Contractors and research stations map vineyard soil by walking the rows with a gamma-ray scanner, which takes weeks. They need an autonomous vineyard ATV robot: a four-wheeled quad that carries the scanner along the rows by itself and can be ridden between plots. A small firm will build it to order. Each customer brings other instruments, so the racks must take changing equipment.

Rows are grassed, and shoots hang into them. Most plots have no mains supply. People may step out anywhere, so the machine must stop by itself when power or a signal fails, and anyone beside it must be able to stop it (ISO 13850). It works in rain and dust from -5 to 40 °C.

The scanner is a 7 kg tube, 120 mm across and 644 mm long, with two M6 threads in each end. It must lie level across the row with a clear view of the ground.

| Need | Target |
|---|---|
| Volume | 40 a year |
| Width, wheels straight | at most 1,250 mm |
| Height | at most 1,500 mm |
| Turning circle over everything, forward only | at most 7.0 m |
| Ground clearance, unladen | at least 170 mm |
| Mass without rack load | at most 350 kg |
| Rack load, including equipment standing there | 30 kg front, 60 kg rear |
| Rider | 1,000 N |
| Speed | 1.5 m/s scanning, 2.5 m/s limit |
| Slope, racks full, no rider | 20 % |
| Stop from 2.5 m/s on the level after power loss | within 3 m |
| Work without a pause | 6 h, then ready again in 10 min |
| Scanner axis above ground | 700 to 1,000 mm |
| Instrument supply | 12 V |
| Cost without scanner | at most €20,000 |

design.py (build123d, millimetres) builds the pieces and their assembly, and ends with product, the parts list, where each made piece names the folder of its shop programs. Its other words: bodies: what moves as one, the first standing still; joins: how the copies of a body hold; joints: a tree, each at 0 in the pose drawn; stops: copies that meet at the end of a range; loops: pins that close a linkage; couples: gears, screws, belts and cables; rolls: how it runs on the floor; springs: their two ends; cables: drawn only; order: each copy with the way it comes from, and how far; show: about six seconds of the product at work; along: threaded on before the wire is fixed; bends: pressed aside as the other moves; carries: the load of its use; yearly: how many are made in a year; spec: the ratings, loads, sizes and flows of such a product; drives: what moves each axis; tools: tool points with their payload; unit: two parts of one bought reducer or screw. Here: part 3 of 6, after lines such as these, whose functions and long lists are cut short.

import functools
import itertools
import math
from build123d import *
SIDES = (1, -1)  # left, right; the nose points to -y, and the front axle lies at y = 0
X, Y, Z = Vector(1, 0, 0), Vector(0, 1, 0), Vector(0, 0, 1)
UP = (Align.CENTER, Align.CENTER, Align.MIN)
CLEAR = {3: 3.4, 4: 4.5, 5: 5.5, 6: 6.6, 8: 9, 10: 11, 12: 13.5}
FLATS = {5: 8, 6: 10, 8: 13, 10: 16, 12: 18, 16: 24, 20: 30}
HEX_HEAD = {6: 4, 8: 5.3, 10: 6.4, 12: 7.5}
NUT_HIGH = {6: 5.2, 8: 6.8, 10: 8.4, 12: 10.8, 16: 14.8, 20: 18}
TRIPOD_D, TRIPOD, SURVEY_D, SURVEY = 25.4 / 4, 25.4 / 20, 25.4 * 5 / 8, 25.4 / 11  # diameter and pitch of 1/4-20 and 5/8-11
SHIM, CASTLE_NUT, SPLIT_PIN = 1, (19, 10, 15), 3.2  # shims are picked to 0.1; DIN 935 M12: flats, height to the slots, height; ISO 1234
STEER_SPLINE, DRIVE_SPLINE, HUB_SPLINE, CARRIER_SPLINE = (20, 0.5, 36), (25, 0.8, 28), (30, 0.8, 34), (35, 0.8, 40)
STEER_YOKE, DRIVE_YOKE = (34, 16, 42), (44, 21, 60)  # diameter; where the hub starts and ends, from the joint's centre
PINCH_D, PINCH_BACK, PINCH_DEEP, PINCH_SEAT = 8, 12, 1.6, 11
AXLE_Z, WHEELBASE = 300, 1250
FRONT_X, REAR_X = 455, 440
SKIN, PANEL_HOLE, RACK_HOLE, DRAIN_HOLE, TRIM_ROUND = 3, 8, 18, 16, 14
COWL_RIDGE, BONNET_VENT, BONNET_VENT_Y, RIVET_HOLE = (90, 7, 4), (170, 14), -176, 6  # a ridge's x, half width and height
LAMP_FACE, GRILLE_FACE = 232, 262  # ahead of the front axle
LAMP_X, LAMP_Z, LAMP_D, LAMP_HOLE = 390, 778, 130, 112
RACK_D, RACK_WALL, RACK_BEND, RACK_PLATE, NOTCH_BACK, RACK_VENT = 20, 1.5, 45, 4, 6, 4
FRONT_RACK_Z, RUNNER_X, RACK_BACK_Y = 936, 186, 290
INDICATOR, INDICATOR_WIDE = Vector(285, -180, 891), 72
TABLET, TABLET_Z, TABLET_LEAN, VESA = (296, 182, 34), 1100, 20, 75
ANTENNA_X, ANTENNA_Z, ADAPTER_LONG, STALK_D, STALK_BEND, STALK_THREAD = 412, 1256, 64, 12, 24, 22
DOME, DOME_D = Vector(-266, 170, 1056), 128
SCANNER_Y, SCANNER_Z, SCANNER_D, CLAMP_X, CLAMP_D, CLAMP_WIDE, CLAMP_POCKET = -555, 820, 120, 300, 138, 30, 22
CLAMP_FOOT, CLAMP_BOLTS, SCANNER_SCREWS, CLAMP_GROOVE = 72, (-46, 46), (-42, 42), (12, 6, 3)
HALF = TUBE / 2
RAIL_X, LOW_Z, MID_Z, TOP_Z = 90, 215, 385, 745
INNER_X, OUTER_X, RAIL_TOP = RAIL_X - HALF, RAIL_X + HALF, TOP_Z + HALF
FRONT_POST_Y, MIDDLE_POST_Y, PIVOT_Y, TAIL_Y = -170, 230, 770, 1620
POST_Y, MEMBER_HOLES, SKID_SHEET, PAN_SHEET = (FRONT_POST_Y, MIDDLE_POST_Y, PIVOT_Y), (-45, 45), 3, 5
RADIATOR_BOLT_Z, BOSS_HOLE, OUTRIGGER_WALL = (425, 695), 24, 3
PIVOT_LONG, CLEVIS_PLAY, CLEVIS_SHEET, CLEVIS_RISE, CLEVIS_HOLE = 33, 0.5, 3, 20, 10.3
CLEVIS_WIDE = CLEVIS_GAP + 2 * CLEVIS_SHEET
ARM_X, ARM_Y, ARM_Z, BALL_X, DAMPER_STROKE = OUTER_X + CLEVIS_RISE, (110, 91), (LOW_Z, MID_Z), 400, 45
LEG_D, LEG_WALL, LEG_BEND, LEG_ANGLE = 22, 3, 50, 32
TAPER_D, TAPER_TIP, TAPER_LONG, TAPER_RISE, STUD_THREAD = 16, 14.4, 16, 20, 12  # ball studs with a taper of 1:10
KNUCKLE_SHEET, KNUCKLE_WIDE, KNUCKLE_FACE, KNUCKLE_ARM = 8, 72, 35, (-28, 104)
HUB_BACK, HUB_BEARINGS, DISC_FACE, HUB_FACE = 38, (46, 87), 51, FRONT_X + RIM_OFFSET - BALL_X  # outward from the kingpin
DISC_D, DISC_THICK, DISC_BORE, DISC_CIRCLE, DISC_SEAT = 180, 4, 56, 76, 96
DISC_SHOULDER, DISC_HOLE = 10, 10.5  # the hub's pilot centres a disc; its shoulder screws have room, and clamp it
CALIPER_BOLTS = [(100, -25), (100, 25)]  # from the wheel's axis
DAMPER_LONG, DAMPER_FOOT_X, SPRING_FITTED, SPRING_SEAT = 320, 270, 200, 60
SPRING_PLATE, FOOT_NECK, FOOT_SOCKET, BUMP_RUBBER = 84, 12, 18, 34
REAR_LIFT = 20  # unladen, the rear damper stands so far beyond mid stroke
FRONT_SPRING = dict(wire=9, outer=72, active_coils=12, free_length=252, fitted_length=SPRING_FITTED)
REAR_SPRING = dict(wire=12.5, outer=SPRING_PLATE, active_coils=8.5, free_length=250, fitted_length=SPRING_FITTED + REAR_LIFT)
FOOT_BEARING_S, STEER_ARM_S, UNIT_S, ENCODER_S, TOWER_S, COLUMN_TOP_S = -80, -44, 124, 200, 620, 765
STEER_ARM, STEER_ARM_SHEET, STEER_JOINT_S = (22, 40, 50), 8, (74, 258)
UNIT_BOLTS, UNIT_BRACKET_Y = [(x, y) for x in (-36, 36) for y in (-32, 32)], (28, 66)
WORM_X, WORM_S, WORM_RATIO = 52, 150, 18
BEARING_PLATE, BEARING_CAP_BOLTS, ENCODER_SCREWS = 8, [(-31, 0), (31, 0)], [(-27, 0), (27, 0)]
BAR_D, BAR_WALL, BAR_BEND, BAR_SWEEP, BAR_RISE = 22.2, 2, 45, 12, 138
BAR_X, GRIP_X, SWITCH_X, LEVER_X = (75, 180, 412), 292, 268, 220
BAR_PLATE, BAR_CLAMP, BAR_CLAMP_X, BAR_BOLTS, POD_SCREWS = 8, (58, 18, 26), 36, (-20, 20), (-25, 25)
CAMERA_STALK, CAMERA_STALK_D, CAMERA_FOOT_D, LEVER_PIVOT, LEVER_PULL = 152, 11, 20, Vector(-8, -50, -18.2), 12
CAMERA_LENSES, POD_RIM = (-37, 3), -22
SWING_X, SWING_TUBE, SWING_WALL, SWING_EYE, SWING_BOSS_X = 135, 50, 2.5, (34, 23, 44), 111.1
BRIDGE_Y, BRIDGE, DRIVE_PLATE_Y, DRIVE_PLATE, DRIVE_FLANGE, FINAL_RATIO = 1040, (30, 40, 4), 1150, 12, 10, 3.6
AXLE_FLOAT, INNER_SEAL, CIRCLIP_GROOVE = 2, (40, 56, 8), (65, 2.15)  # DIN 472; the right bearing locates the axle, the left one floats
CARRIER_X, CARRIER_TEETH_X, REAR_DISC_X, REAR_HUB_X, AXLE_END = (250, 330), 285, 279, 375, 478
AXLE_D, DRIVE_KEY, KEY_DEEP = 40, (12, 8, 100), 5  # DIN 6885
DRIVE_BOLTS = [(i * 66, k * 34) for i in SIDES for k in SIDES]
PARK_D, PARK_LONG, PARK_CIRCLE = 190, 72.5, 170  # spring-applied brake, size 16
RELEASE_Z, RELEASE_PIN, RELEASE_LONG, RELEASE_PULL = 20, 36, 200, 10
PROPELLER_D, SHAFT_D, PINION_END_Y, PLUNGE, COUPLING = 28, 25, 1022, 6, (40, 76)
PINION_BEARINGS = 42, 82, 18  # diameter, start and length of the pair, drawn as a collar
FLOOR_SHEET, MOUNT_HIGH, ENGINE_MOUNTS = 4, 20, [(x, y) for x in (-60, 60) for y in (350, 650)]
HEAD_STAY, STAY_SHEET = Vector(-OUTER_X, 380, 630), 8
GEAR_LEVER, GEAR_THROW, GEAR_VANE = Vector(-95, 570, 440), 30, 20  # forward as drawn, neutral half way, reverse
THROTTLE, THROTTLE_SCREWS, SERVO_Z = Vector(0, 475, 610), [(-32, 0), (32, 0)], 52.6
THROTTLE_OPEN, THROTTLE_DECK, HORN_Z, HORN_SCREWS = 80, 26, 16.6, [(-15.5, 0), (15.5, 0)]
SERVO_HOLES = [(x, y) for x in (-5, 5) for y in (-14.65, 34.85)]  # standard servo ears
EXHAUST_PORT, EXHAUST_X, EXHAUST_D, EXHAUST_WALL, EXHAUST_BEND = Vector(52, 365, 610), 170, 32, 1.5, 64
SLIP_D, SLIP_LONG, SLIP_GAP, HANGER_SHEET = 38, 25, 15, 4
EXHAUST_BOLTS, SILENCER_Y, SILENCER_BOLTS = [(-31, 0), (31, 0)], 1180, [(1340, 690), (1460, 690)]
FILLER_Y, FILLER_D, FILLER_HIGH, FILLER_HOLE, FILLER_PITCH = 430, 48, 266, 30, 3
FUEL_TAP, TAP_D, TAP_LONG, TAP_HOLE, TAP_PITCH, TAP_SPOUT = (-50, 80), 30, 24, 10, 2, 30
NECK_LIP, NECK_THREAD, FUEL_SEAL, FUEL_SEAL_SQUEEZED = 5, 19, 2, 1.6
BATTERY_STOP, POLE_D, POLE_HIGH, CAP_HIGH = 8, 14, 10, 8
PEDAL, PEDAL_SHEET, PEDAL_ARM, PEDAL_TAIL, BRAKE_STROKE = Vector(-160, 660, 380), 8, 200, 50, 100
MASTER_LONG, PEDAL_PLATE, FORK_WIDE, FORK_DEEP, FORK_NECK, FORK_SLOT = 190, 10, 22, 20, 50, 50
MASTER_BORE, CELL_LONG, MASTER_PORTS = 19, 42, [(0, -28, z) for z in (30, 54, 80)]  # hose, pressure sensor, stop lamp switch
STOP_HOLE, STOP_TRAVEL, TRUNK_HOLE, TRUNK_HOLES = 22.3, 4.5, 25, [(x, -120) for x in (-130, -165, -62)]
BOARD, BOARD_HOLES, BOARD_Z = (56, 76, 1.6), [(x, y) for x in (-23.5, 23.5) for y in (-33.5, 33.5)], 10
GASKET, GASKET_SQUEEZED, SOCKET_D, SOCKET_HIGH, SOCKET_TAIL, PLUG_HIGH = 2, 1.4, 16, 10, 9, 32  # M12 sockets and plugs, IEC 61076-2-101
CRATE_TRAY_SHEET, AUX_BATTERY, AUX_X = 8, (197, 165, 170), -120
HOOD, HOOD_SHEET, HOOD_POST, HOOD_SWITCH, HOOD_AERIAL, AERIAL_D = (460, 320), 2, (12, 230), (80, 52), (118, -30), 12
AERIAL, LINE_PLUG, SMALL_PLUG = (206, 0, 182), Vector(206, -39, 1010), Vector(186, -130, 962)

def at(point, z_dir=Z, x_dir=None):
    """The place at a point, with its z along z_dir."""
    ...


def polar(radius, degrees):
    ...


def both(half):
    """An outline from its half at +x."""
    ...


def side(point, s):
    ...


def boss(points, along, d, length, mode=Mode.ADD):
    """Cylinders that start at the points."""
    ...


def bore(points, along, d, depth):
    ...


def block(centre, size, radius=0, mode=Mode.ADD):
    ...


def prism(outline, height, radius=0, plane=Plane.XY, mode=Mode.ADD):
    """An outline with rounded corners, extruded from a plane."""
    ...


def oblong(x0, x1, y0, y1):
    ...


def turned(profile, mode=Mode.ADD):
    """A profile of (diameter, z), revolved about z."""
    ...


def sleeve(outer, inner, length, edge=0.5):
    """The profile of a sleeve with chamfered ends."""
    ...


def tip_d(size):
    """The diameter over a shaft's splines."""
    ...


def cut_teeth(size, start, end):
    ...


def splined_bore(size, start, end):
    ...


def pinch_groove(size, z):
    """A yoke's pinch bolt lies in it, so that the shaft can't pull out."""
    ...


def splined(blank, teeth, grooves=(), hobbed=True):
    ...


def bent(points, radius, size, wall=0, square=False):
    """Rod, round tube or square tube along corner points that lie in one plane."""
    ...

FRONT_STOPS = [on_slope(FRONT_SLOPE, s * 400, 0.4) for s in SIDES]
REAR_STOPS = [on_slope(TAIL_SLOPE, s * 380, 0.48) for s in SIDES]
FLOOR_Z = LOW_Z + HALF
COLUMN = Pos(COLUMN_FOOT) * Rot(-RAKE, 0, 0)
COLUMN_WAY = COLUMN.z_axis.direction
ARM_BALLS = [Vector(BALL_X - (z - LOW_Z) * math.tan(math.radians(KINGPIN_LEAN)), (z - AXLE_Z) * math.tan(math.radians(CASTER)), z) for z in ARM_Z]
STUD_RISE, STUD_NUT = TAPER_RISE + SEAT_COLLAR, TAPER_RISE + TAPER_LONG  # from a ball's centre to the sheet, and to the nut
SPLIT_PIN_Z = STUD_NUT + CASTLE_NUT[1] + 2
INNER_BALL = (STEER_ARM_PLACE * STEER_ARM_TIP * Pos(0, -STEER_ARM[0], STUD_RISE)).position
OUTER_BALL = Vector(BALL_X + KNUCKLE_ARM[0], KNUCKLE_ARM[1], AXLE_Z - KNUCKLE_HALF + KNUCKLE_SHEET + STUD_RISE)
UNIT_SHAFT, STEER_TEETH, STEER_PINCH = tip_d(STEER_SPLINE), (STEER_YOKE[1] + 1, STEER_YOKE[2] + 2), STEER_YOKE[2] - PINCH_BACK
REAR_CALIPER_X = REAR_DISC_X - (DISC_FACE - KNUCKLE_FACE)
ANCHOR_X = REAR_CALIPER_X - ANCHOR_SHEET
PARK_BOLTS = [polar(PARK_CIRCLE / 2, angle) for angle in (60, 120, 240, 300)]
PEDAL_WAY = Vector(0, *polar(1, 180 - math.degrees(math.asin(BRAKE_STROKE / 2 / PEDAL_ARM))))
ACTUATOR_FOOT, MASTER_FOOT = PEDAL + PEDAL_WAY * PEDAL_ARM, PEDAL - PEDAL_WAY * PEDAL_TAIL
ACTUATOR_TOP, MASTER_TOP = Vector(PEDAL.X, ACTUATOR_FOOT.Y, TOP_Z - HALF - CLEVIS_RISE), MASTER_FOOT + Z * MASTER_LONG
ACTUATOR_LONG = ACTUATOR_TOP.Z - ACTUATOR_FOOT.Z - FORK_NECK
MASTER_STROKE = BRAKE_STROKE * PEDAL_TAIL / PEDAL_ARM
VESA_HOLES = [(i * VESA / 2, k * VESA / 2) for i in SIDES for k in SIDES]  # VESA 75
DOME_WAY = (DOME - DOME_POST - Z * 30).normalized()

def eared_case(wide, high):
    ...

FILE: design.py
def make_node_board():
    wide, long, thick = BOARD
    with BuildPart() as part:
        Box(wide, long, thick, align=UP)
        bore(BOARD_HOLES, Z, 3.2, thick)
    return part.part


# Standard parts


def hexagon(flats, high, z=0, mode=Mode.ADD):
    with BuildSketch(Plane.XY.offset(z)) as sketch:
        RegularPolygon(flats / 2, 6, major_radius=False)
    extrude(sketch.sketch, high, mode=mode)


def standard_size(name):
    """Diameter and length in a name such as "ISO4017 M8x20"."""
    return (*map(float, name.split()[1].strip("M,").split("x")), 0)[:2]


@functools.cache
def make_standard(name):
    """A screw, nut, stud or washer, by its standard and size."""
    kind, (d, length) = name.split()[0], standard_size(name)
    with BuildPart() as part:
        if kind == "ISO7089":
            outer, thick = {10: (20, 2), 20: (37, 3)}[d]
            Cylinder(outer / 2, thick, align=UP)
            bore([(0, 0)], Z, d + (0.5 if d == 10 else 1), thick)
        elif kind in ("ISO4035", "DIN439"):
            hexagon(FLATS[d], d / 2)
            bore([(0, 0)], Z, d, d)
        elif kind == "ISO7040":
            hexagon(FLATS[d], NUT_HIGH[d])
            Cylinder(0.44 * FLATS[d], NUT_HIGH[d] + 0.3 * d, align=UP)
            bore([(0, 0)], Z, d, 2 * d)
        elif kind == "DIN935":
            flats, body, high = CASTLE_NUT
            hexagon(flats, body)
            Cylinder(flats / 2 - 1, high, align=UP)
            bore([(0, 0)], Z, d, high)
            with Locations(*[Pos(0, 0, body) * Rot(0, 0, 30 + 60 * k) for k in range(3)]):
                Box(flats, SPLIT_PIN + 0.3, high, align=UP, mode=Mode.SUBTRACT)
        else:
            boss([(0, 0)], -Z, d, length)
        if kind == "ISO4017":
            hexagon(FLATS[d], HEX_HEAD[d])
        elif kind == "ISO4762":
            Cylinder((1.5 * d + 1) / 2, d, align=UP)
            hexagon(0.8 * d, d, 0.45 * d, Mode.SUBTRACT)
        elif kind == "Shoulder-screw":
            turned([(0, 0.2 - DISC_THICK), (DISC_SHOULDER - 0.05, 0.2 - DISC_THICK), (DISC_SHOULDER - 0.05, 0), (16, 0), (16, 3), (13, 4.5), (0, 4.5)])
            hexagon(6, d, 0.5, Mode.SUBTRACT)
        elif kind == "TAPPING":
            turned([(0.6, -length), (d, 2.3 - length), (d + 1, 2.3 - length), (d + 1, -length)], Mode.SUBTRACT)
            turned([(0, 0), (5.5, 0), (5.5, 1.4), (3.6, 2.4), (0, 2.4)])
            hexagon(1.8, 2, 1.1, Mode.SUBTRACT)
        elif kind == "ISO7380":
            turned([(0, 0), (1.75 * d, 0), (1.75 * d, 0.1 * d), (1.4 * d, 0.35 * d), (0.8 * d, 0.55 * d), (0, 0.55 * d)])
            hexagon(0.62 * d, d, 0.2 * d, Mode.SUBTRACT)
    return part.part


def plain(profile):
    with BuildPart() as part:
        turned(profile)
    return part.part


def make_inner_ring(d, outer, wide):
    land, race, middle = d + 0.32 * (outer - d), wide / 5, wide / 2
    return plain([(d, 0.3), (d + 0.6, 0), (land, 0), (land, middle - race), (land - race, middle - race), (land - race, middle + race), (land, middle + race),
                  (land, wide), (d + 0.6, wide), (d, wide - 0.3)])


def make_outer_ring(d, outer, wide):  # its balls and seals are one ring that runs in the inner race
    lip, land, middle, ball = d + 0.32 * (outer - d) + 0.1, outer - 0.28 * (outer - d), wide / 2, wide / 5 - 0.05
    half = [(lip - ball, middle - ball), (lip, middle - ball), (lip, 0.4), (land, 0.4), (land, 0), (outer, 0)]
    return plain(half + [(across, wide - z) for across, z in half[::-1]])


def make_bush(d, seat, long, flange, thick):
    outer = seat + 0.08  # sold oversize for an H7 bore
    return plain([(d, thick - long), (outer - 0.6, thick - long), (outer, thick - long + 0.6), (outer, 0), (flange, 0), (flange, thick), (d, thick)])


def make_shaft_seal(d, outer, wide):
    return plain([(d, 1), (d + 3, wide - 1.5), (outer - 3, wide - 1.5), (outer - 3, 0), (outer, 0), (outer, wide), (d + 1.5, wide), (d, 2)])


def make_hub_cap():
    return plain([(42, -6), (46, -6), (47.6, -4), (47.6, 0), (54, 0), (54, 3), (46, 5), (42, 28), (34, 32), (0, 32), (0, 29), (32, 29), (37, 26), (42, 0)])


def make_circlip():
    with BuildPart() as part:
        turned([(57, 0), (CIRCLIP_GROOVE[0], 0), (CIRCLIP_GROOVE[0], 2), (57, 2)])
        block((30, 0, 0), (20, 14, 6), mode=Mode.SUBTRACT)
    return part.part


def make_split_pin():  # its legs are spread after fitting; drawn straight
    return plain([(0, -14), (2, -14), (2.9, -13), (2.9, 9.6), (5.6, 11), (5.6, 14.5), (2.9, 16), (0, 16)])


def make_large_washer(d, outer, thick):
    return plain([(d, 0), (outer, 0), (outer, thick), (d, thick)])


def make_tube_plug():  # on the tube ends that face the rider
    d = RACK_D - 2 * RACK_WALL + 0.6
    return plain([(0, -12), (d - 2, -12), (d, -10), (d, 0), (RACK_D, 0), (RACK_D - 2, 3), (RACK_D / 2, 5), (0, 5)])


def make_grommet():
    grip, d = RACK_PLATE + SKIN + CRATE_TRAY_SHEET, TRUNK_HOLE
    return plain([(d - 2.4, -grip - 3), (d - 0.6, -grip - 3), (d + 1.2, -grip), (d, -grip), (d, 0), (d + 6, 0), (d + 6, 2), (d - 2.4, 2)])


def make_push_rivet():
    neck, barb = RIVET_HOLE - 0.1, -SKIN - 0.4
    with BuildPart() as part:
        turned([(0, -10), (4, -10), (RIVET_HOLE + 0.8, barb), (neck, barb), (neck, 0.1), (16, 0.1), (15, 1.5), (8, 3), (0, 3)])
        block((0, 0, -6), (10, 1.6, 11), mode=Mode.SUBTRACT)
    return part.part


def make_clevis_pin(grip):
    return plain([(0, -grip - 5), (8, -grip - 5), (9.95, -grip - 4), (9.95, -grip - 1.35), (8, -grip - 1.35), (8, -grip - 0.3), (9.95, -grip - 0.3), (9.95, 0), (18, 0), (18, 3), (16, 4), (0, 4)])


def make_pin_clip():
    with BuildPart() as part:
        turned([(8, 0), (16, 0), (16, 1), (8, 1)])
        block((5, 0, 0), (10, 6.8, 3), mode=Mode.SUBTRACT)
    return part.part


def make_drive_key():
    wide, high, long = DRIVE_KEY
    with BuildPart() as part:
        with BuildSketch():
            SlotOverall(long, wide)
        extrude(amount=high)
    return part.part


def make_buffer(d):
    return plain([(0, 10), (8, 10), (8, 0), (d, 0), (d, 3), (d - 5, 10), (d, MOUNT_HIGH - 3), (d, MOUNT_HIGH), (8, MOUNT_HIGH), (8, MOUNT_HIGH + 18), (0, MOUNT_HIGH + 18)])


# Bought units of the running gear


def make_ball_housing(ball, shank, reach):
    with BuildPart() as part:
        turned([(0, -ball / 2 - 4), (ball + 4, -ball / 2 - 4), (ball + 12, -ball / 2), (ball + 12, 0.22 * ball), (0, 0.22 * ball)])
        boss([(-ball / 2 - 2, 0, 0)], -X, shank, reach - ball / 2 - 2)
        Sphere(ball / 2 + 0.04, mode=Mode.SUBTRACT)
    return part.part


def make_ball_stud(ball, **_):
    """Its taper ends short of the nut, which draws it into the seat."""
    tip, end = TAPER_TIP + (TAPER_D - TAPER_TIP) / TAPER_LONG, SPLIT_PIN_Z + 5
    with BuildPart() as part:
        Sphere(ball / 2)
        turned([(0, 0), (0.55 * ball, 0), (0.55 * ball, TAPER_RISE - 5), (TAPER_D, TAPER_RISE), (tip, STUD_NUT - 1), (STUD_THREAD, STUD_NUT - 1), (STUD_THREAD, end), (0, end)])
        bore([(0, -STUD_THREAD, SPLIT_PIN_Z)], Y, SPLIT_PIN, 2 * STUD_THREAD)
    return part.part


def strut_eye(z, hole):
    """The eye of a damper or cylinder; the top eye is the origin, and z runs down the strut."""
    start = [(0.2 - PIVOT_LONG / 2, 0, z)]
    boss(start, X, hole + 13, PIVOT_LONG - 0.4)
    bore(start, X, hole, PIVOT_LONG)


def strut_fork(z):
    block((0, 0, z - 12), (FORK_WIDE, 20, 46), 2)
    block((0, 0, z), (PEDAL_SHEET + 0.6, 30, 52), mode=Mode.SUBTRACT)
    bore([(-FORK_WIDE / 2, 0, z)], X, 10.1, FORK_WIDE)


def make_damper_body():
    floor = 85 + 2 * DAMPER_STROKE
    with BuildPart() as part:
        turned([(0, 8), (20, 8), (20, 24), (40, 34), (40, SPRING_SEAT - 8), (SPRING_PLATE, SPRING_SEAT - 4), (SPRING_PLATE, SPRING_SEAT), (52, SPRING_SEAT), (52, SPRING_SEAT + 8), (40, SPRING_SEAT + 8),
                (40, floor + 10), (14.1, floor + 10), (14.1, floor), (32.1, floor), (32.1, 70), (0, 70)])
        strut_eye(0, 14)
    return part.part


def make_damper_rod():
    piston, end = 70 + DAMPER_STROKE, SPRING_SEAT + SPRING_FITTED - FOOT_NECK + FOOT_SOCKET
    return plain([(0, piston), (32, piston), (32, piston + 15), (14, piston + 15), (14, end), (0, end)])


def make_bump_rubber():
    """It meets the damper's body 16 mm before the piston reaches the floor."""
    end = SPRING_SEAT + SPRING_FITTED - FOOT_NECK
    tip = end - BUMP_RUBBER
    return plain([(14, tip), (28, tip), (36, tip + 10), (31, tip + 15), (40, tip + 22), (40, end), (14, end)])


def make_damper_foot():
    seat = SPRING_SEAT + SPRING_FITTED
    neck = seat - FOOT_NECK
    with BuildPart() as part:
        turned([(0, neck + FOOT_SOCKET), (14, neck + FOOT_SOCKET), (14, neck), (48, neck), (52, neck + 2), (52, seat),
                (SPRING_PLATE, seat), (SPRING_PLATE, seat + 4), (20, seat + 12), (20, DAMPER_LONG - 8), (0, DAMPER_LONG - 8)])
        strut_eye(DAMPER_LONG, 14)
    return part.part


def coil(wire, outer, fitted_length, **_):
    return plain([(outer - 2 * wire, 0), (outer, 0), (outer, fitted_length), (outer - 2 * wire, fitted_length)])


def make_front_spring():
    return coil(**FRONT_SPRING)


def make_rear_spring():
    return coil(**REAR_SPRING)


def make_caliper():
    """The origin lies on the wheel's axis, in the mounting face."""
    with BuildPart() as part:
        prism([(58, -26), (90, -40), (114, -36), (114, 36), (90, 40), (58, 26)], 32, 8)
        boss([(78, 0, 32)], Z, 38, 6)
        bore([(0, 0, DISC_FACE - KNUCKLE_FACE - DISC_THICK - 0.3)], Z, DISC_D + 4, DISC_THICK + 0.6)
        bore(CALIPER_BOLTS, Z, 8, 18)
    return part.part


def make_final_drive_case():
    """z is the axle, and the pinion points along -y."""
    nose = DRIVE_PLATE_Y - WHEELBASE
    half = [(0, 54), (76, 54), (84, 42), (150, 42), (170, 32), (170, 6), (182, 6)]
    with BuildPart() as part:
        turned([*((d, -z) for d, z in half), *half[::-1]])
        boss([(0, nose, 0)], Y, 78, 50)
        boss([(0, nose, 0)], -Y, 50, 6)
        prism(oblong(-48, 48, -80, 80), DRIVE_FLANGE, 12, Plane.XZ.offset(-nose - DRIVE_FLANGE))
        Cylinder(79, 66, mode=Mode.SUBTRACT)
        Cylinder(30.05, 120, mode=Mode.SUBTRACT)
        bore([(0, 0, 0)], -Y, SHAFT_D + 0.1, 120)
        bore([(0, 0.05 - PINION_BEARINGS[1], 0)], -Y, *(size + 0.1 for size in PINION_BEARINGS[::2]))
        bore([(z, nose, x) for x, z in DRIVE_BOLTS], Y, CLEAR[10], DRIVE_FLANGE)
    return part.part


def make_crown_wheel():
    wide, reach = DRIVE_KEY[0], AXLE_D / 2 - KEY_DEEP + DRIVE_KEY[1] + 0.3
    with BuildPart() as part:
        turned([(AXLE_D, -56), (60, -56), (60, -32.8), (148, -32.8), (148, -74 / FINAL_RATIO - 0.6), (96, -48 / FINAL_RATIO - 0.6), (96, -22), (60, -22),
                (60, 26), (70, 26), (70, 32.8), (60, 32.8), (60, 56), (AXLE_D, 56)])
        block((reach / 2, 0, 0), (reach, wide, 2 * AXLE_END), mode=Mode.SUBTRACT)
    return part.part


def make_pinion():
    """z points ahead from the axle; a key drives the parking brake's hub."""
    end, d = WHEELBASE - PINION_END_Y, tip_d(DRIVE_SPLINE)
    neck = end - (COUPLING[1] - PLUNGE) / 2
    with BuildPart() as part:
        turned([(0, 48), (96 / FINAL_RATIO, 48), (148 / FINAL_RATIO, 74), (SHAFT_D - 0.03, 74), (SHAFT_D - 0.03, neck), (d, neck), (d, end - 1), (d - 3, end), (0, end)])
        boss([(0, 0, PINION_BEARINGS[1])], Z, *PINION_BEARINGS[::2])
        block((SHAFT_D / 2, 0, 130), (6, 8, 28))
        cut_teeth(DRIVE_SPLINE, neck, end)
    return part.part


def make_pinion_coupling():  # the crowning of its teeth and its two seals aren't drawn
    d, long = COUPLING
    with BuildPart() as part:
        turned(sleeve(d, 20, long, 1))
        splined_bore(DRIVE_SPLINE, 0, long)
    return part.part


def make_parking_brake():
    with BuildPart() as part:
        turned([(70, 0), (PARK_D, 0), (PARK_D, 30), (PARK_D - 4, 31), (PARK_D, 32), (PARK_D, PARK_LONG - 3), (PARK_D - 6, PARK_LONG),
                (70, PARK_LONG), (70, 19.1), (154, 19.1), (154, 8.9), (70, 8.9)])
        bore(PARK_BOLTS, Z, 8, 16)
        for s in SIDES:  # pivots and stop pins of the hand release
            boss([(s * (PARK_D / 2 - 2), 0, RELEASE_Z)], X * s, 12, 8.4)
            boss([(s * (PARK_D / 2 + 6.4), 0, RELEASE_Z)], X * s, 20, 3)
            boss([(s * (PARK_D / 2 - 12), RELEASE_PIN, RELEASE_Z)], X * s, 6, 18)
        block((-89, 50, RELEASE_Z + 29), (34, 20, 22))  # switch in the ignition's feed; only the resting lever holds it closed
        boss([(-PARK_D / 2 - 3, 50, RELEASE_Z + 20)], -Z, 5, 4.8)
    return part.part


def make_release_lever():
    """Pulled back over centre, it holds the brake open without current. The origin is its pivot, and y points up."""
    inner, top = PARK_D / 2 + 0.2, PARK_D / 2 + 8
    with BuildPart() as part:
        prism(both([(inner - 30, top), (inner, top - 30), (inner, -14), (inner + 6, -14), (inner + 6, top - 27), (inner - 27, top + 6)]), 26, 2, Plane.XY.offset(-11))
        boss([(0, top, 0)], Y, 12, RELEASE_LONG - top)
        with Locations((0, RELEASE_LONG, 0)):
            Sphere(14)
        bore([(-PARK_D, 0, 0)], X, 12.1, 2 * PARK_D)
        with BuildSketch(Plane.YZ):
            with BuildLine(mode=Mode.PRIVATE):
                track = CenterArc((0, 0), RELEASE_PIN, 0, RELEASE_PULL)
            SlotArc(track, 6.05)
        extrude(amount=PARK_D, both=True, mode=Mode.SUBTRACT)
    return part.part


def make_parking_rotor():
    with BuildPart() as part:
        turned([(SHAFT_D, 2), (44, 2), (44, 9), (150, 9), (150, 19), (44, 19), (44, 32), (SHAFT_D, 32)])
        block((SHAFT_D / 2, 0, 15), (6.6, 8, 40), mode=Mode.SUBTRACT)
    return part.part


def pinch_bolt(yoke, size):
    """The place of the bolt in a yoke."""
    return at((size[0] / 2 - PINCH_DEEP + PINCH_D / 2 + 0.2, PINCH_SEAT, PINCH_BACK - yoke[2]), Y)


def make_yoke(yoke, size, pinched=True):
    d, start, end = yoke
    bolt = pinch_bolt(yoke, size).position
    with BuildPart() as part:
        prism(oblong(-d / 4, d / 4, -d, d / 4), d - 1, d / 5, Plane.YZ.offset(0.5 - d / 2))
        block((0, 0, 0), (0.68 * d, d, 3 * d), mode=Mode.SUBTRACT)
        split(bisect_by=Plane.XY.offset(-start - 2))
        boss([(0, 0, -start)], -Z, d, end - start)
        if pinched:
            block((bolt.X, -2, bolt.Z), (17, 2 * PINCH_SEAT + 4, 18), 2)
            block((d / 2, 0, -end), (d, 2, 2 * (end - start - 3)), mode=Mode.SUBTRACT)
            bore([bolt], Y, 14, d)
            bore([bolt], -Y, PINCH_D + 0.4, PINCH_SEAT)
            bore([bolt], -Y, PINCH_D, d)
        splined_bore(size, -end, -start)
        bore([(-d, 0, 0)], X, d / 4, 2 * d)
    return part.part


def make_joint_cross(yoke):
    d = yoke[0]
    with BuildPart() as part:
        Box(0.42 * d, 0.42 * d, 0.4 * d)
        for way in (X, Y):
            boss([way * (0.5 - d / 2)], way, d / 4 - 0.06, d - 1)
            boss([way * (0.1 - 0.34 * d)], way, 0.36 * d, 0.68 * d - 0.2)
    return part.part


def make_steering_unit():
    with BuildPart() as part:
        turned([(0, UNIT_S - 4), (36, UNIT_S - 4), (36, UNIT_S), (116, UNIT_S), (116, UNIT_S + 44), (104, UNIT_S + 50), (70, UNIT_S + 54), (70, ENCODER_S), (0, ENCODER_S)])
        boss([(WORM_X, 50, WORM_S)], -Y, 44, 116)
        boss([(WORM_X, -64, WORM_S)], -Y, 84, 10)
        boss([(WORM_X, -74, WORM_S)], -Y, 74, 110)
        bore([(0, 0, WORM_S - 10.1)], Z, 90, 20.2)
        bore([(0, 0, 0)], Z, UNIT_SHAFT + 0.05, 300)
        bore([(WORM_X, 42, WORM_S)], -Y, 18.1, 220)
        bore([(WORM_X, -80, WORM_S)], -Y, 49, 88)
        bore([(x, y, UNIT_S) for x, y in UNIT_BOLTS], Z, 8, 14)
        bore([(x, y, ENCODER_S) for x, y in ENCODER_SCREWS], -Z, 4, 10)
    return part.part


def make_steering_shaft():
    (low, top), (near, far), d = STEER_JOINT_S, STEER_TEETH, UNIT_SHAFT
    blank = plain([(0, low + near), (d - 2, low + near), (d, low + near + 1), (d, WORM_S - 10), (85, WORM_S - 10), (85, WORM_S + 10), (d, WORM_S + 10),
                   (d, top - near - 1), (d - 2, top - near), (0, top - near)])
    return splined(blank, [(STEER_SPLINE, low + near, low + far), (STEER_SPLINE, top - far, top - near)],
                   [pinch_groove(STEER_SPLINE, s) for s in (low + STEER_PINCH, top - STEER_PINCH)], hobbed=False)


def make_steering_rotor():
    return plain([(0, -41), (18, -41), (18, 80.2), (48, 80.2), (48, 167.8), (18, 167.8), (18, 177), (0, 177)])


def make_encoder_case():
    with BuildPart() as part:
        Cylinder(21, 13, align=UP)
        prism(oblong(-33, 33, -7, 7), 3, 5)
        turned([(0, 0), (24.2, 0), (24.2, 3.8), (34, 3.8), (34, 9.2), (24.2, 9.2), (24.2, 13), (0, 13)], Mode.SUBTRACT)
        bore(ENCODER_SCREWS, Z, CLEAR[4], 3)
    return part.part


def make_encoder_rotor():
    return plain([(UNIT_SHAFT, 1), (24, 1), (24, 4), (32, 4), (32, 9), (24, 9), (24, 14), (UNIT_SHAFT, 14)])


def make_actuator_case():
    with BuildPart() as part:
        block((0, 22, 42), (46, 92, 44), 6)
        block((0, 0, 14), (24, 16, 16))
        boss([(0, 0, 60)], Z, 36, 165)
        boss([(0, 44, 60)], Z, 42, 100)
        bore([(0, 0, 100)], Z, 28.1, BRAKE_STROKE + 15)
        bore([(0, 0, 100)], Z, 20.1, 150)
        strut_eye(0, 10.1)
    return part.part


def make_actuator_rod():
    end = ACTUATOR_LONG
    return plain([(0, 100), (28, 100), (28, 115), (20, 115), (20, end), (10, end), (10, end + 15), (0, end + 15)])


def make_master_cylinder():
    inside, floor = MASTER_BORE + 0.1, 80 - MASTER_STROKE
    with BuildPart() as part:
        turned([(0, 8), (20, 8), (20, 18), (32, 22), (32, 120), (8.1, 120), (8.1, 110), (inside, 110), (inside, floor), (0, floor)])
        boss([(0, 36, 14)], Z, 36, 48)
        boss([(0, 12, 50)], Y, 14, 20)
        block((0, MASTER_PORTS[0][1] + 8, 58), (20, 16, 72), 2)
        bore(MASTER_PORTS[1:], Y, 10, 11)
        strut_eye(0, 14)
    return part.part


def make_pressure_cell():
    with BuildPart() as part:
        turned([(0, -9), (10, -9), (10, 0), (18, 0), (18, 30), (12, 32), (12, CELL_LONG), (0, CELL_LONG)])
        hexagon(19, 8)
    return part.part


def make_master_rod():
    with BuildPart() as part:
        turned([(0, 80), (MASTER_BORE, 80), (MASTER_BORE, 110), (8, 110), (8, MASTER_LONG - 34), (0, MASTER_LONG - 34)])
        strut_fork(MASTER_LONG)
    return part.part


# Engine and its services

SUMP_Z = FLOOR_Z + FLOOR_SHEET + MOUNT_HIGH
EXHAUST_FLANGE = at(EXHAUST_PORT, X, Z)
SILENCER_FEET = [Vector(OUTER_X + HANGER_SHEET + MOUNT_HIGH - EXHAUST_X, EXHAUST_PORT.Z - z, y - SILENCER_Y) for y, z in SILENCER_BOLTS]


def gear_vane(radius, throw=0):
    return [(0, 0), *(polar(radius, angle) for angle in (-GEAR_VANE, throw / 2, GEAR_VANE + throw))]


def make_gear_lever():
    """z points out of the gearbox, x up the lever."""
    with BuildPart() as part:
        bent([(0, 0, -24), (0, 0, 90), (130, 0, 90)], 20, 14)
        block((140, 0, 90), (36, 30, 30), 12)
        prism(gear_vane(19), 8, 0, Plane.XY.offset(-16))
    return part.part


def make_engine():
    with BuildPart() as part:
        with BuildSketch(Plane.YZ.offset(90)):  # belt transmission cover
            with Locations((510, 368)):
                SlotOverall(410, 196)
        extrude(amount=85)
        fillet(part.edges().group_by(Axis.X)[-1], 28)
        prism([(300, SUMP_Z), (705, SUMP_Z), (705, 450), (540, 474), (325, 474), (300, 420)], 190, 20, Plane.YZ.offset(-95))
        boss([(-95, 400, 368)], -X, 160, 22)  # generator cover
        boss([(-95, 400, 368)], -X, 110, 36)
        boss([(-117, 400 + y, 368 + z) for y, z in (polar(68, 60 * k) for k in range(6))], -X, 11, 6)
        boss([(-95, 545, 310)], -X, 66, 34)  # water pump
        boss([(-70, 510, 496)], X, 58, 140)  # starter
        bore([GEAR_LEVER], X, 14.1, 25)
        prism(gear_vane(22, GEAR_THROW), 8.2, 0, Plane(at(GEAR_LEVER + X * 16.1, -X, Z)), Mode.SUBTRACT)
        boss([HEAD_STAY + X * MOUNT_HIGH], X, 40, 40)
        bore([HEAD_STAY + X * MOUNT_HIGH], X, 8, 22)
        block((0, 380, 562), (2 * EXHAUST_PORT.X, 110, 196), 8)
        for z in range(492, 553, 15):
            block((0, 380, z), (124, 130, 5), 2)
        block((0, 380, 672), (92, 98, 48), 14)  # valve cover
        boss([THROTTLE - Y * 28], -Y, 52, 14)
        bore([THROTTLE - Y * 28], -Y, 40, 12)
        bore([THROTTLE - Y * 28], -Y, 32, 40)
        with Locations(EXHAUST_FLANGE):
            bore([(0, 0)], -Z, EXHAUST_D - 2 * EXHAUST_WALL, 30)
            bore(EXHAUST_BOLTS, -Z, 8, 18)
        bore([(x, y, SUMP_Z) for x, y in ENGINE_MOUNTS], Z, 8, 22)
        bore([(0, 640, AXLE_Z)], Y, SHAFT_D + 0.1, 80)
        bore([(0, 659.8, AXLE_Z)], Y, 72, 20.4)
    return part.part


def make_engine_shaft():
    end, d = -DRIVE_YOKE[1] - 1, tip_d(DRIVE_SPLINE)
    blank = plain([(0, -128), (SHAFT_D, -128), (SHAFT_D, -110), (70, -110), (70, -90), (SHAFT_D, -90), (SHAFT_D, -70), (d, -68), (d, end - 1), (d - 3, end), (0, end)])
    return splined(blank, [(DRIVE_SPLINE, -DRIVE_YOKE[2] - PLUNGE, end)], hobbed=False)


def make_throttle_body():
    with BuildPart() as part:
        boss([(0, -40, 0)], Y, 40, 80)
        boss([(0, -28, 0)], Y, 46, 56)
        prism(oblong(-42, 42, -18, 18), 12, 5, Plane.XY.offset(THROTTLE_DECK - 12))
        boss([(-10, -16, 0)], -X, 16, 36)  # fuel inlet and choke, away from the exhaust
        boss([(0, 0, -21)], -Z, 52, 40)  # float bowl
        bore([(0, -40, 0)], Y, 32, 80)
        bore([(0, 0, -20)], Z, 8.1, 50)
        bore([(x, y, THROTTLE_DECK) for x, y in THROTTLE_SCREWS], -Z, 5, 12)
    return part.part


def make_throttle_spindle():
    top = SERVO_Z - HORN_Z
    with BuildPart() as part:
        turned([(0, -19.8), (8, -19.8), (8, top - 9.8), (42, top - 9.8), (42, top - 7), (39, top - 5), (42, top - 3), (42, top), (0, top)])
        boss([(0, -0.75, 0)], Y, 31.4, 1.5)
        bore([(x, y, top) for x, y in HORN_SCREWS], -Z, 3, 8)
    return part.part


def make_servo_case():
    with BuildPart() as part:
        block((0, 10.1, 8.35), (20, 40.4, 36.7), 1)
        prism(oblong(-9.5, 9.5, -17.15, 37.35), 2.5, 1.5, Plane.XY.offset(-2.5))
        boss([(0, 0, -10)], -Z, 13, 1.6)
        bore([(0, 0, -8)], -Z, 6, 4)
        bore(SERVO_HOLES, -Z, 3.4, 2.5)
    return part.part


def make_servo_horn():
    with BuildPart() as part:
        turned([(0, -HORN_Z), (8.3, -HORN_Z), (8.3, -12.1), (5.9, -12.1), (5.9, -8.1), (0, -8.1)])
        prism(oblong(-20, 20, -4.5, 4.5), 2, 4, Plane.XY.offset(-HORN_Z))
        bore([(x, y, -HORN_Z) for x, y in HORN_SCREWS], Z, CLEAR[3], 2)
    return part.part

def make_airbox():
    back, top = PIVOT_Y - THROTTLE.Y, RAIL_TOP - THROTTLE.Z
    with BuildPart() as part:
        block((0, 160, 15), (134, 205, 160), 18)
        block((0, 160, 72), (142, 212, 8), 3)
        boss([(0, 28, 0)], Y, 50, 36)
        block((0, back - 42, top / 2 + 40), (110, 8, top - 72))
        block((0, back - 16, top + 2.5), (116, 60, 5))
        bore([(0, 28, 0)], Y, 40, 12)
        boss([(0, 215, 90)], Z, 44, 30)  # snorkel
        bore([(0, 215, -18)], Z, 36, 140)
        bore([(0, 28, 0)], Y, 32, 187)
        bore([(x, back, top) for x in MEMBER_HOLES], Z, CLEAR[6], 5)
    return part.part


def make_radiator():
    """It lies on its back: y is the height, z points ahead."""
    low, top = RADIATOR_BOLT_Z
    middle = (low + top) / 2
    with BuildPart() as part:
        block((0, middle, 20), (290, 200, 24))
        with Locations(*[(x, middle, 33) for x in range(-135, 136, 15)]):
            Box(5, 196, 4)
        for s in SIDES:
            block((0, middle + s * 108, 20), (300, 26, 34), 6)
            prism(oblong(s * RAIL_X - 12, s * RAIL_X + 12, low - 12, top + 12), 5, 5)
        boss([(0, middle, 8)], -Z, 140, 30)  # fan
        boss([(0, middle, 8)], -Z, 64, 52)
        boss([(128, middle + 118, 20)], Y, 32, 20)  # filler cap
        bore([(s * RAIL_X, z) for s in SIDES for z in RADIATOR_BOLT_Z], Z, CLEAR[6], 5)
    return part.part


def make_silencer():
    """The pipe ends short of the socket's floor, and slides in a graphite sleeve."""
    floor = SLIP_LONG + SLIP_GAP
    with BuildPart() as part:
        turned([(SLIP_D, 0), (44, 0), (44, 30), (110, 55), (110, 360), (90, 378), (34, 380), (34, 420), (29, 420), (29, floor), (35, floor), (35, SLIP_LONG), (SLIP_D, SLIP_LONG)])
        for foot in SILENCER_FEET:
            block(foot + (14, 20, 0), (28, 72, 32), 1)
            bore([foot], X, 8, 22)
    return part.part


def make_slip_sleeve():
    return plain(sleeve(SLIP_D, EXHAUST_D, SLIP_LONG))


def make_fuel_cap():
    with BuildPart() as part:
        turned([(0, FUEL_SEAL_SQUEEZED), (FILLER_D, FUEL_SEAL_SQUEEZED), (FILLER_D, -NECK_THREAD), (68, -NECK_THREAD), (68, 0), (60, 6), (0, 6)])
        bore([(*polar(38, 30 * k), -NECK_THREAD) for k in range(12)], Z, 12, 30)
    return part.part


def make_fuel_seal(neck, hole):
    return make_large_washer(hole, neck - 1, FUEL_SEAL)


def make_fuel_tap():
    """z points down from the tank's outlet; its union nut is drawn with it"""
    with BuildPart() as part:
        turned([(0, FUEL_SEAL_SQUEEZED), (TAP_D, FUEL_SEAL_SQUEEZED), (TAP_D, -NECK_THREAD), (36, -NECK_THREAD), (36, 6), (22, 6), (22, 22), (8, 22), (8, TAP_SPOUT), (0, TAP_SPOUT)])
        hexagon(36, 4, 2)
    return part.part


def make_tank_pad():
    """Squeezed to the height of the tank plate, it presses the tank up into its strap."""
    with BuildPart() as part:
        Box(20, 55, 7, align=UP)
    return part.part


# Lamps, controls and sensors


def make_headlamp():
    return plain([(0, -70), (40, -70), (96, -36), (LAMP_HOLE - 0.3, -22), (LAMP_HOLE - 0.3, 0), (LAMP_D, 0), (LAMP_D, 5), (LAMP_D - 8, 9), (118, 9), (118, 3),
                  (104, 3), (104, -16), (90, -34), (38, -62), (0, -62)])


def make_reflector():
    with BuildPart() as part:
        turned([(0, -62), (38, -62), (90, -34), (104, -16), (104, 3), (118, 3), (118, 4), (101, 4), (92, -16), (70, -36), (40, -50), (18, -54), (18, -22), (26, -20), (22, -10), (0, -6)])
    return part.part


def make_lamp_lens():
    with BuildPart() as part:
        with BuildSketch(Plane.XZ):
            with BuildLine():
                Polyline((56, 7), (56, 4), (59, 4), (59, 9))
                TangentArc((0, 21), (59, 9), tangent=(1, 0))
                Line((0, 21), (0, 18))
                TangentArc((0, 18), (56, 7), tangent=(1, 0))
            make_face()
        revolve(axis=Axis.Z)
    return part.part


def make_lamp_ring():  # it screws onto the lamp behind the mask; its thread isn't listed
    return plain([(LAMP_HOLE - 0.3, 0), (122, 0), (122, 10), (LAMP_HOLE - 0.3, 10)])


INDICATOR_NECK = FRONT_RACK_Z - RACK_D / 2 - RACK_PLATE - INDICATOR.Z


def make_indicator(wide=INDICATOR_WIDE):
    with BuildPart() as part:
        prism(oblong(-wide / 2, wide / 2, -25, 25), 22, 16, Plane.XZ.offset(-12))
        boss([(0, 0, 20)], Z, 16, INDICATOR_NECK - 20)
        boss([(0, 0, INDICATOR_NECK)], Z, 8, 15)
    return part.part


def make_indicator_lens(wide=INDICATOR_WIDE):
    with BuildPart() as part:
        prism(oblong(-wide / 2, wide / 2, -25, 25), 16, 16, Plane.XZ.offset(10))
        fillet(part.edges().group_by(Axis.Y)[0], 10)
    return part.part


def make_stop_button():
    return plain([(0, -45), (19, -45), (19, -14), (22, -14), (22, 0), (29.5, 0), (29.5, 11), (16.2, 11), (16.2, 8), (19, 8), (19, 5 - STOP_TRAVEL), (0, 5 - STOP_TRAVEL)])


def make_stop_head():
    return plain([(0, 5), (18.8, 5), (18.8, 8), (16, 8), (16, 20), (40, 22), (40, 32), (30, 38), (0, 39)])


def make_stop_nut():
    return plain([(22, 0), (29, 0), (29, 6), (22, 6)])


def make_grip():
    long = BAR_X[2] - GRIP_X
    ribs = [point for z in range(12, long - 8, 10) for point in ((29, z), (31, z + 2), (31, z + 6), (29, z + 8))]
    return plain([(BAR_D, 0), (46, 0), (46, 4), (29, 7), *ribs, (33, long - 2), (31, long + 4), (0, long + 4), (0, long), (BAR_D, long)])


def make_bar_switch():
    with BuildPart() as part:
        block((0, 0, 12), (46, 58, 68), 12)
        block((0, 34, 10), (22, 16, 20), 4)
        bore([(-30, 0, 0)], X, BAR_D, 60)
    return part.part


def make_hand_cylinder():
    with BuildPart() as part:
        boss([(-13, 0, 0)], X, 38, 26)
        block((8, -43, 10), (56, 46, 48), 5)
        block((8, -43, 36), (60, 50, 6), 2)
        block((0, -18, 0), (22, 14, 20))
        boss([LEVER_PIVOT + Z * 10], -Z, 8, 16)
        boss([LEVER_PIVOT - Z * 4.2], -Z, 14, 3)
        bore([(-30, 0, 0)], X, BAR_D, 60)
    return part.part


def make_hand_lever():
    with BuildPart() as part:
        prism([(14, -12), (14, 14), (-30, 12), (-62, -4), (-105, 6), (-190, -8), (-190, -18), (-105, -6), (-60, -20)], 8, 4, Plane.XY.offset(-4))
        with Locations((-192, -13, 0)):
            Sphere(8)
        Cylinder(4.05, 10, mode=Mode.SUBTRACT)
    return part.part


def make_camera():
    """Its tripod socket leans with the column; both lenses lie at the end that looks past the tablet."""
    with BuildPart() as part:
        block((14, 0, 36), (134, 56, 58), 5)
        block((14, -8, 66), (138, 76, 4), 1.5)
        bore([(x, -28, 36) for x in CAMERA_LENSES], Y, 20, 4)
        boss([(0, 0, 0)], COLUMN_WAY, 20, 14)
        bore([(0, 0, 0)], COLUMN_WAY, TRIPOD_D, 11)
    return part.part


def make_tablet():
    wide, high, thick = TABLET
    with BuildPart() as part:
        block((0, 0, thick / 2), (wide - 8, high - 8, thick), 6)
        for i in SIDES:
            for k in SIDES:
                block((i * (wide / 2 - 20), k * (high / 2 - 20), thick / 2), (40, 40, thick + 5), 9)
            block((i * (wide / 2 - 30), high / 2 - 24, -12), (22, 26, 34), 6)
        boss([(30 - wide / 2, high / 2 - 24, -17)], X, 18, wide - 60)  # handle
        block((0, 0, thick), (wide - 84, high - 40, 2), mode=Mode.SUBTRACT)
        bore(VESA_HOLES, Z, 4, 10)
    return part.part


def make_tablet_screen():
    wide, high, thick = TABLET
    with BuildPart() as part:
        block((0, 0, thick - 0.5), (wide - 87, high - 43, 1))
    return part.part


def make_star_knob():
    with BuildPart() as part:
        turned([(0, -2.5), (5.5, -2.5), (5.5, 0), (8, 0), (8, 18), (18, 18), (18, 26), (44, 28), (44, 38), (36, 42), (0, 42)])
        bore([(*polar(25, 60 * k), 20) for k in range(6)], Z, 14, 30)
    return part.part


def make_antenna():
    with BuildPart() as part:
        Cone(46, 41, 52, align=UP)
        fillet(part.edges().sort_by(Axis.Z)[-1], 13)
        fillet(part.edges().sort_by(Axis.Z)[0], 4)
        bore([(0, 0)], Z, SURVEY_D, 20)
    return part.part


def make_dome_sensor():
    with BuildPart() as part:
        with BuildSketch():
            Ellipse(DOME_D / 2, 42)
            split(bisect_by=Plane.YZ)
        revolve(axis=Axis.Y)
        boss([DOME_WAY * -DOME_D / 2], DOME_WAY, 24, 30)
        bore([DOME_WAY * -DOME_D / 2], DOME_WAY, STALK_D, 20)
    return part.part


def make_scanner():
    half = CLAMP_X + CLAMP_POCKET
    with BuildPart() as part:
        turned([(0, -half), (SCANNER_D - 2, -half), (SCANNER_D, 1 - half), (SCANNER_D, half - 1), (SCANNER_D - 2, half), (20, half), (20, half + 22), (0, half + 22)])
        for s in SIDES:
            bore([(x, 0, s * half) for x in SCANNER_SCREWS], Z * -s, 6, 16)
    return part.part


def make_line_plug():
    return plain([(4.2, -30), (10, -30), (16, -16), (26, -14), (26, 24), (12, 30), (4.2, 30)])


def make_small_plug():
    return plain([(4.2, -15), (9, -15), (18, -9), (18, 9), (9, 15), (4.2, 15)])


# Bought electrics

SENSOR_TIP = REAR_DISC_X - DISC_THICK - 1.5 - ANCHOR_X


def make_speed_sensor():
    return plain([(0, -42), (9, -42), (9, -32), (12, -32), (12, SENSOR_TIP), (0, SENSOR_TIP)])


def terminals(size):
    wide, long, high = size
    return [(wide / 2 - 20, s * (long / 2 - 20), high + POLE_HIGH) for s in SIDES]


def make_battery(size):
    with BuildPart() as part:
        block((0, 0, size[2] / 2), size, 3)
        boss(terminals(size), -Z, POLE_D, POLE_HIGH)
    return part.part


def make_pole_fuse():
    """Its insulating cover reaches down to the battery's lid."""
    with BuildPart() as part:
        prism(oblong(-38, 13, -13, 13), POLE_HIGH + CAP_HIGH, 5, Plane.XY.offset(-POLE_HIGH))
        block((-26, 0, 7), (20, 20, 18), 2)
        bore([(0, 0)], -Z, POLE_D, POLE_HIGH)
    return part.part


def make_pole_cap():
    return plain([(0, 0), (POLE_D, 0), (POLE_D, -POLE_HIGH), (28, -POLE_HIGH), (28, CAP_HIGH - 3), (22, CAP_HIGH), (0, CAP_HIGH)])


def make_node_socket():
    """It goes through the lid from below, with its tails and their plug already on it. Contacts and coding key aren't drawn"""
    return plain([(0, -SOCKET_TAIL), (12, -SOCKET_TAIL), (12, -3), (20, -3), (20, 0), (SOCKET_D, 0), (SOCKET_D, SOCKET_HIGH), (12, SOCKET_HIGH), (12, 1), (0, 1)])


def make_node_plug():
    return plain([(0, -8.5), (12, -8.5), (12, 0), (15, 0), (15, 9), (13, 10), (13, 22), (9, PLUG_HIGH), (0, PLUG_HIGH)])


def make_panel_nut(d, flats):
    with BuildPart() as part:
        hexagon(flats, 3)
        bore([(0, 0)], Z, d, 3)
    return part.part


def make_horn():
    return plain([(0, -38), (30, -38), (34, -33), (74, -30), (80, -26), (80, -20), (50, -8), (18, -6), (18, 0), (8, 0), (8, 15), (0, 15)])


def make_sealed_unit(wide, high, fins, count):
    """A case with ears, and two rows of sockets on top."""
    with BuildPart() as part:
        eared_case(wide, high)
        boss([(x, y, high) for x, y in sockets(wide, count)], Z, 12, 8)
        for k in range(fins):
            block((0, (k - (fins - 1) / 2) * 8, high + 4), (wide - 6, 3, 8))
    return part.part


def sockets(wide, count):
    return [((k - (count - 1) / 2) * wide / count, y) for y in (-36, 36) for k in range(count)]


def make_main_switch():
    with BuildPart() as part:
        turned([(0, -36), (44, -36), (44, 0), (22, 0), (22, 12), (0, 12)])
        block((0, 0, 19), (6, 20, 18), 2)
    return part.part


def make_aerial():
    knee = Z * 26
    with BuildPart() as part:
        turned([(0, -10), (AERIAL_D, -10), (AERIAL_D, 0), (28, 0), (28, 5), (14, 10), (14, knee.Z), (0, knee.Z)])
        with Locations(knee):
            Sphere(10)
        boss([knee], AERIAL, 8, Vector(AERIAL).length)
    return part.part


# Places of the copies; the left comes before the right

FLIP = Rot(180, 0, 0)
FACING = [Rot(0, 0, 0), Rot(0, 0, 180)]


def lifted(places, z):
    return [place * Pos(0, 0, z) for place in places]


def under(places, z=0):
    return [place * FLIP for place in lifted(places, z)]


def spread(places, points, z=0):
    return [place * Pos(x, y, z) for place in places for x, y in points]


def pair(x, y, z):
    return [Pos(s * x, y, z) for s in SIDES]


def facing(x, y, z):
    """Left and right, with x pointing outward."""
    return [Pos(0, y, z) * turn * Pos(x, 0, 0) for turn in FACING]


def outward(x, y, z, x_dir=Z):
    """Left and right, with z pointing outward."""
    return [at((s * x, y, z), X * s, x_dir) for s in SIDES]


def copies(piece, places):
    return [place * piece for place in places]


EYE_Z = TOP_Z - HALF - CLEVIS_RISE
FRONT_FOOT = Vector(DAMPER_FOOT_X, ARM_BALLS[1].Y, MID_Z + LEG_D / 2 + 6 + CLEVIS_RISE)
FRONT_TOP = Vector(DAMPER_FOOT_X - math.sqrt(DAMPER_LONG ** 2 - (EYE_Z - FRONT_FOOT.Z) ** 2), FRONT_FOOT.Y, EYE_Z)
REAR_FOOT = Vector(0, BRIDGE_Y, AXLE_Z + SWING_TUBE / 2 + BRIDGE[0] + CLEVIS_RISE)
REAR_TOP = Vector(0, BRIDGE_Y - math.sqrt((DAMPER_LONG + REAR_LIFT) ** 2 - (EYE_Z - REAR_FOOT.Z) ** 2), EYE_Z)
DAMPER_ENDS = [(side(FRONT_TOP, s), side(FRONT_FOOT, s), -Y) for s in SIDES] + [(REAR_TOP, REAR_FOOT, X)]
DAMPERS = [at(top, foot - top, pin) for top, foot, pin in DAMPER_ENDS]
DAMPER_RODS = DAMPERS[:2] + lifted(DAMPERS[2:], REAR_LIFT)

# Bolted pivots: centre, the side of the bolt's head, and the way the clevis opens
ARM_PIVOTS = [(Vector(s * ARM_X, ball.Y + k * y, ball.Z), Y * -k, X * s) for s in SIDES for ball, y in zip(ARM_BALLS, ARM_Y) for k in SIDES]
LEGS = [at(centre, pin.cross(way), way) for centre, pin, way in ARM_PIVOTS]
CLEVIS_PIVOTS = ARM_PIVOTS + [end for top, foot, pin in DAMPER_ENDS for end in ((top, pin, -Z), (foot, pin, Z))]
PIVOTS = [at(centre, pin) for centre, pin, _ in CLEVIS_PIVOTS]
PEDAL_PIVOTS = [at(PEDAL, -X, PEDAL_WAY), at(MASTER_TOP, -X)]
EYES = PIVOTS[:8] + PEDAL_PIVOTS[:1]
CLEVISES = [at(centre - way * CLEVIS_RISE, way, pin) for centre, pin, way in [*CLEVIS_PIVOTS, (ACTUATOR_TOP, X, -Z)]]
CLEVIS_PINS = [(ACTUATOR_TOP, CLEVIS_WIDE), (ACTUATOR_FOOT, FORK_WIDE), (MASTER_FOOT, FORK_WIDE)]

BALLS = [at(side(ball, s), Z * k, X * s) for s in SIDES for ball, k in zip(ARM_BALLS, SIDES)]
BALL_STUDS = [place * Rot(0, 0, 90) for place in BALLS]
TIE_RODS = [(side(INNER_BALL, s), side(OUTER_BALL, s)) for s in SIDES]
ROD_ENDS = [at(a, a - b, Z) * Rot(0, -90, 0) for ends in TIE_RODS for a, b in (ends, ends[::-1])]
ROD_STUDS = [at(ball, -Z, -X) for ends in TIE_RODS for ball in ends]
SPLIT_PINS = [place * at((0, 0, SPLIT_PIN_Z), Y) for place in BALL_STUDS + ROD_STUDS]
KINGPINS = outward(BALL_X, 0, AXLE_Z)
AXLE = outward(0, WHEELBASE, AXLE_Z)
WHEELS = outward(FRONT_X, 0, AXLE_Z) + lifted(AXLE, REAR_X)
HUB_FACES = lifted(KINGPINS, HUB_FACE) + lifted(AXLE, REAR_X)
DISCS = lifted(KINGPINS, DISC_FACE - DISC_THICK) + lifted(AXLE[::-1], REAR_DISC_X - DISC_THICK)
CALIPERS = outward(BALL_X + KNUCKLE_FACE, 0, AXLE_Z, -Y) + outward(REAR_CALIPER_X, WHEELBASE, AXLE_Z, Y)[1:]
ANCHORS = outward(ANCHOR_X, WHEELBASE, AXLE_Z, Y)
SWING_EYES = outward(SWING_X, PIVOT_Y, AXLE_Z)
DRIVE_FACE = at((0, DRIVE_PLATE_Y, AXLE_Z), Y)
JOINT = Vector(0, PIVOT_Y, AXLE_Z)
DRIVE_YOKES = [at(JOINT, Y, X), at(JOINT, -Y, Z)]
PARK = at((0, DRIVE_PLATE_Y - SHIM - DRIVE_PLATE, AXLE_Z), -Y)
RELEASE = PARK * Pos(0, 0, RELEASE_Z)
STEER_YOKES = [COLUMN * at((0, 0, s), way, across) for s in STEER_JOINT_S for way, across in ((Z, X), (-Z, -Y))]
PINCH_BOLTS = [place * pinch_bolt(STEER_YOKE, STEER_SPLINE) for place in STEER_YOKES] + [DRIVE_YOKES[1] * pinch_bolt(DRIVE_YOKE, DRIVE_SPLINE)]
MASTER = at(MASTER_TOP, -Z)
HOSE_PORT, SENSOR_PORT, SWITCH_PORT = (MASTER * at(spot, -Y) for spot in MASTER_PORTS)
BUFFERS = [Pos(x, y, FLOOR_Z + FLOOR_SHEET) for x, y in ENGINE_MOUNTS] + [at(HEAD_STAY, X)]
SILENCER_BUFFERS = [at((OUTER_X + HANGER_SHEET, y, z), X) for y, z in SILENCER_BOLTS]

BAR_FOOT = COLUMN * Pos(0, 0, COLUMN_TOP_S + BAR_PLATE)
BAR_MIDDLE = BAR_FOOT * Pos(0, 0, BAR_CLAMP[1])
BAR = BAR_MIDDLE * Rot(-BAR_SWEEP, 0, 0)
_, GRIP_Y, GRIP_Z = (BAR * Pos(0, 0, BAR_RISE)).position
HAND_BRAKE = Vector(-LEVER_X, GRIP_Y, GRIP_Z)
CAMERA = (BAR_FOOT * Pos(0, POD_SCREWS[0], CAMERA_STALK)).position
WORM = COLUMN * at((WORM_X, 0, WORM_S), -Y)

AHEAD = at((0, 0, 0), -Y)
LAMPS = spread([AHEAD], [(s * LAMP_X, LAMP_Z) for s in SIDES], LAMP_FACE)
STOPS = FRONT_STOPS + REAR_STOPS
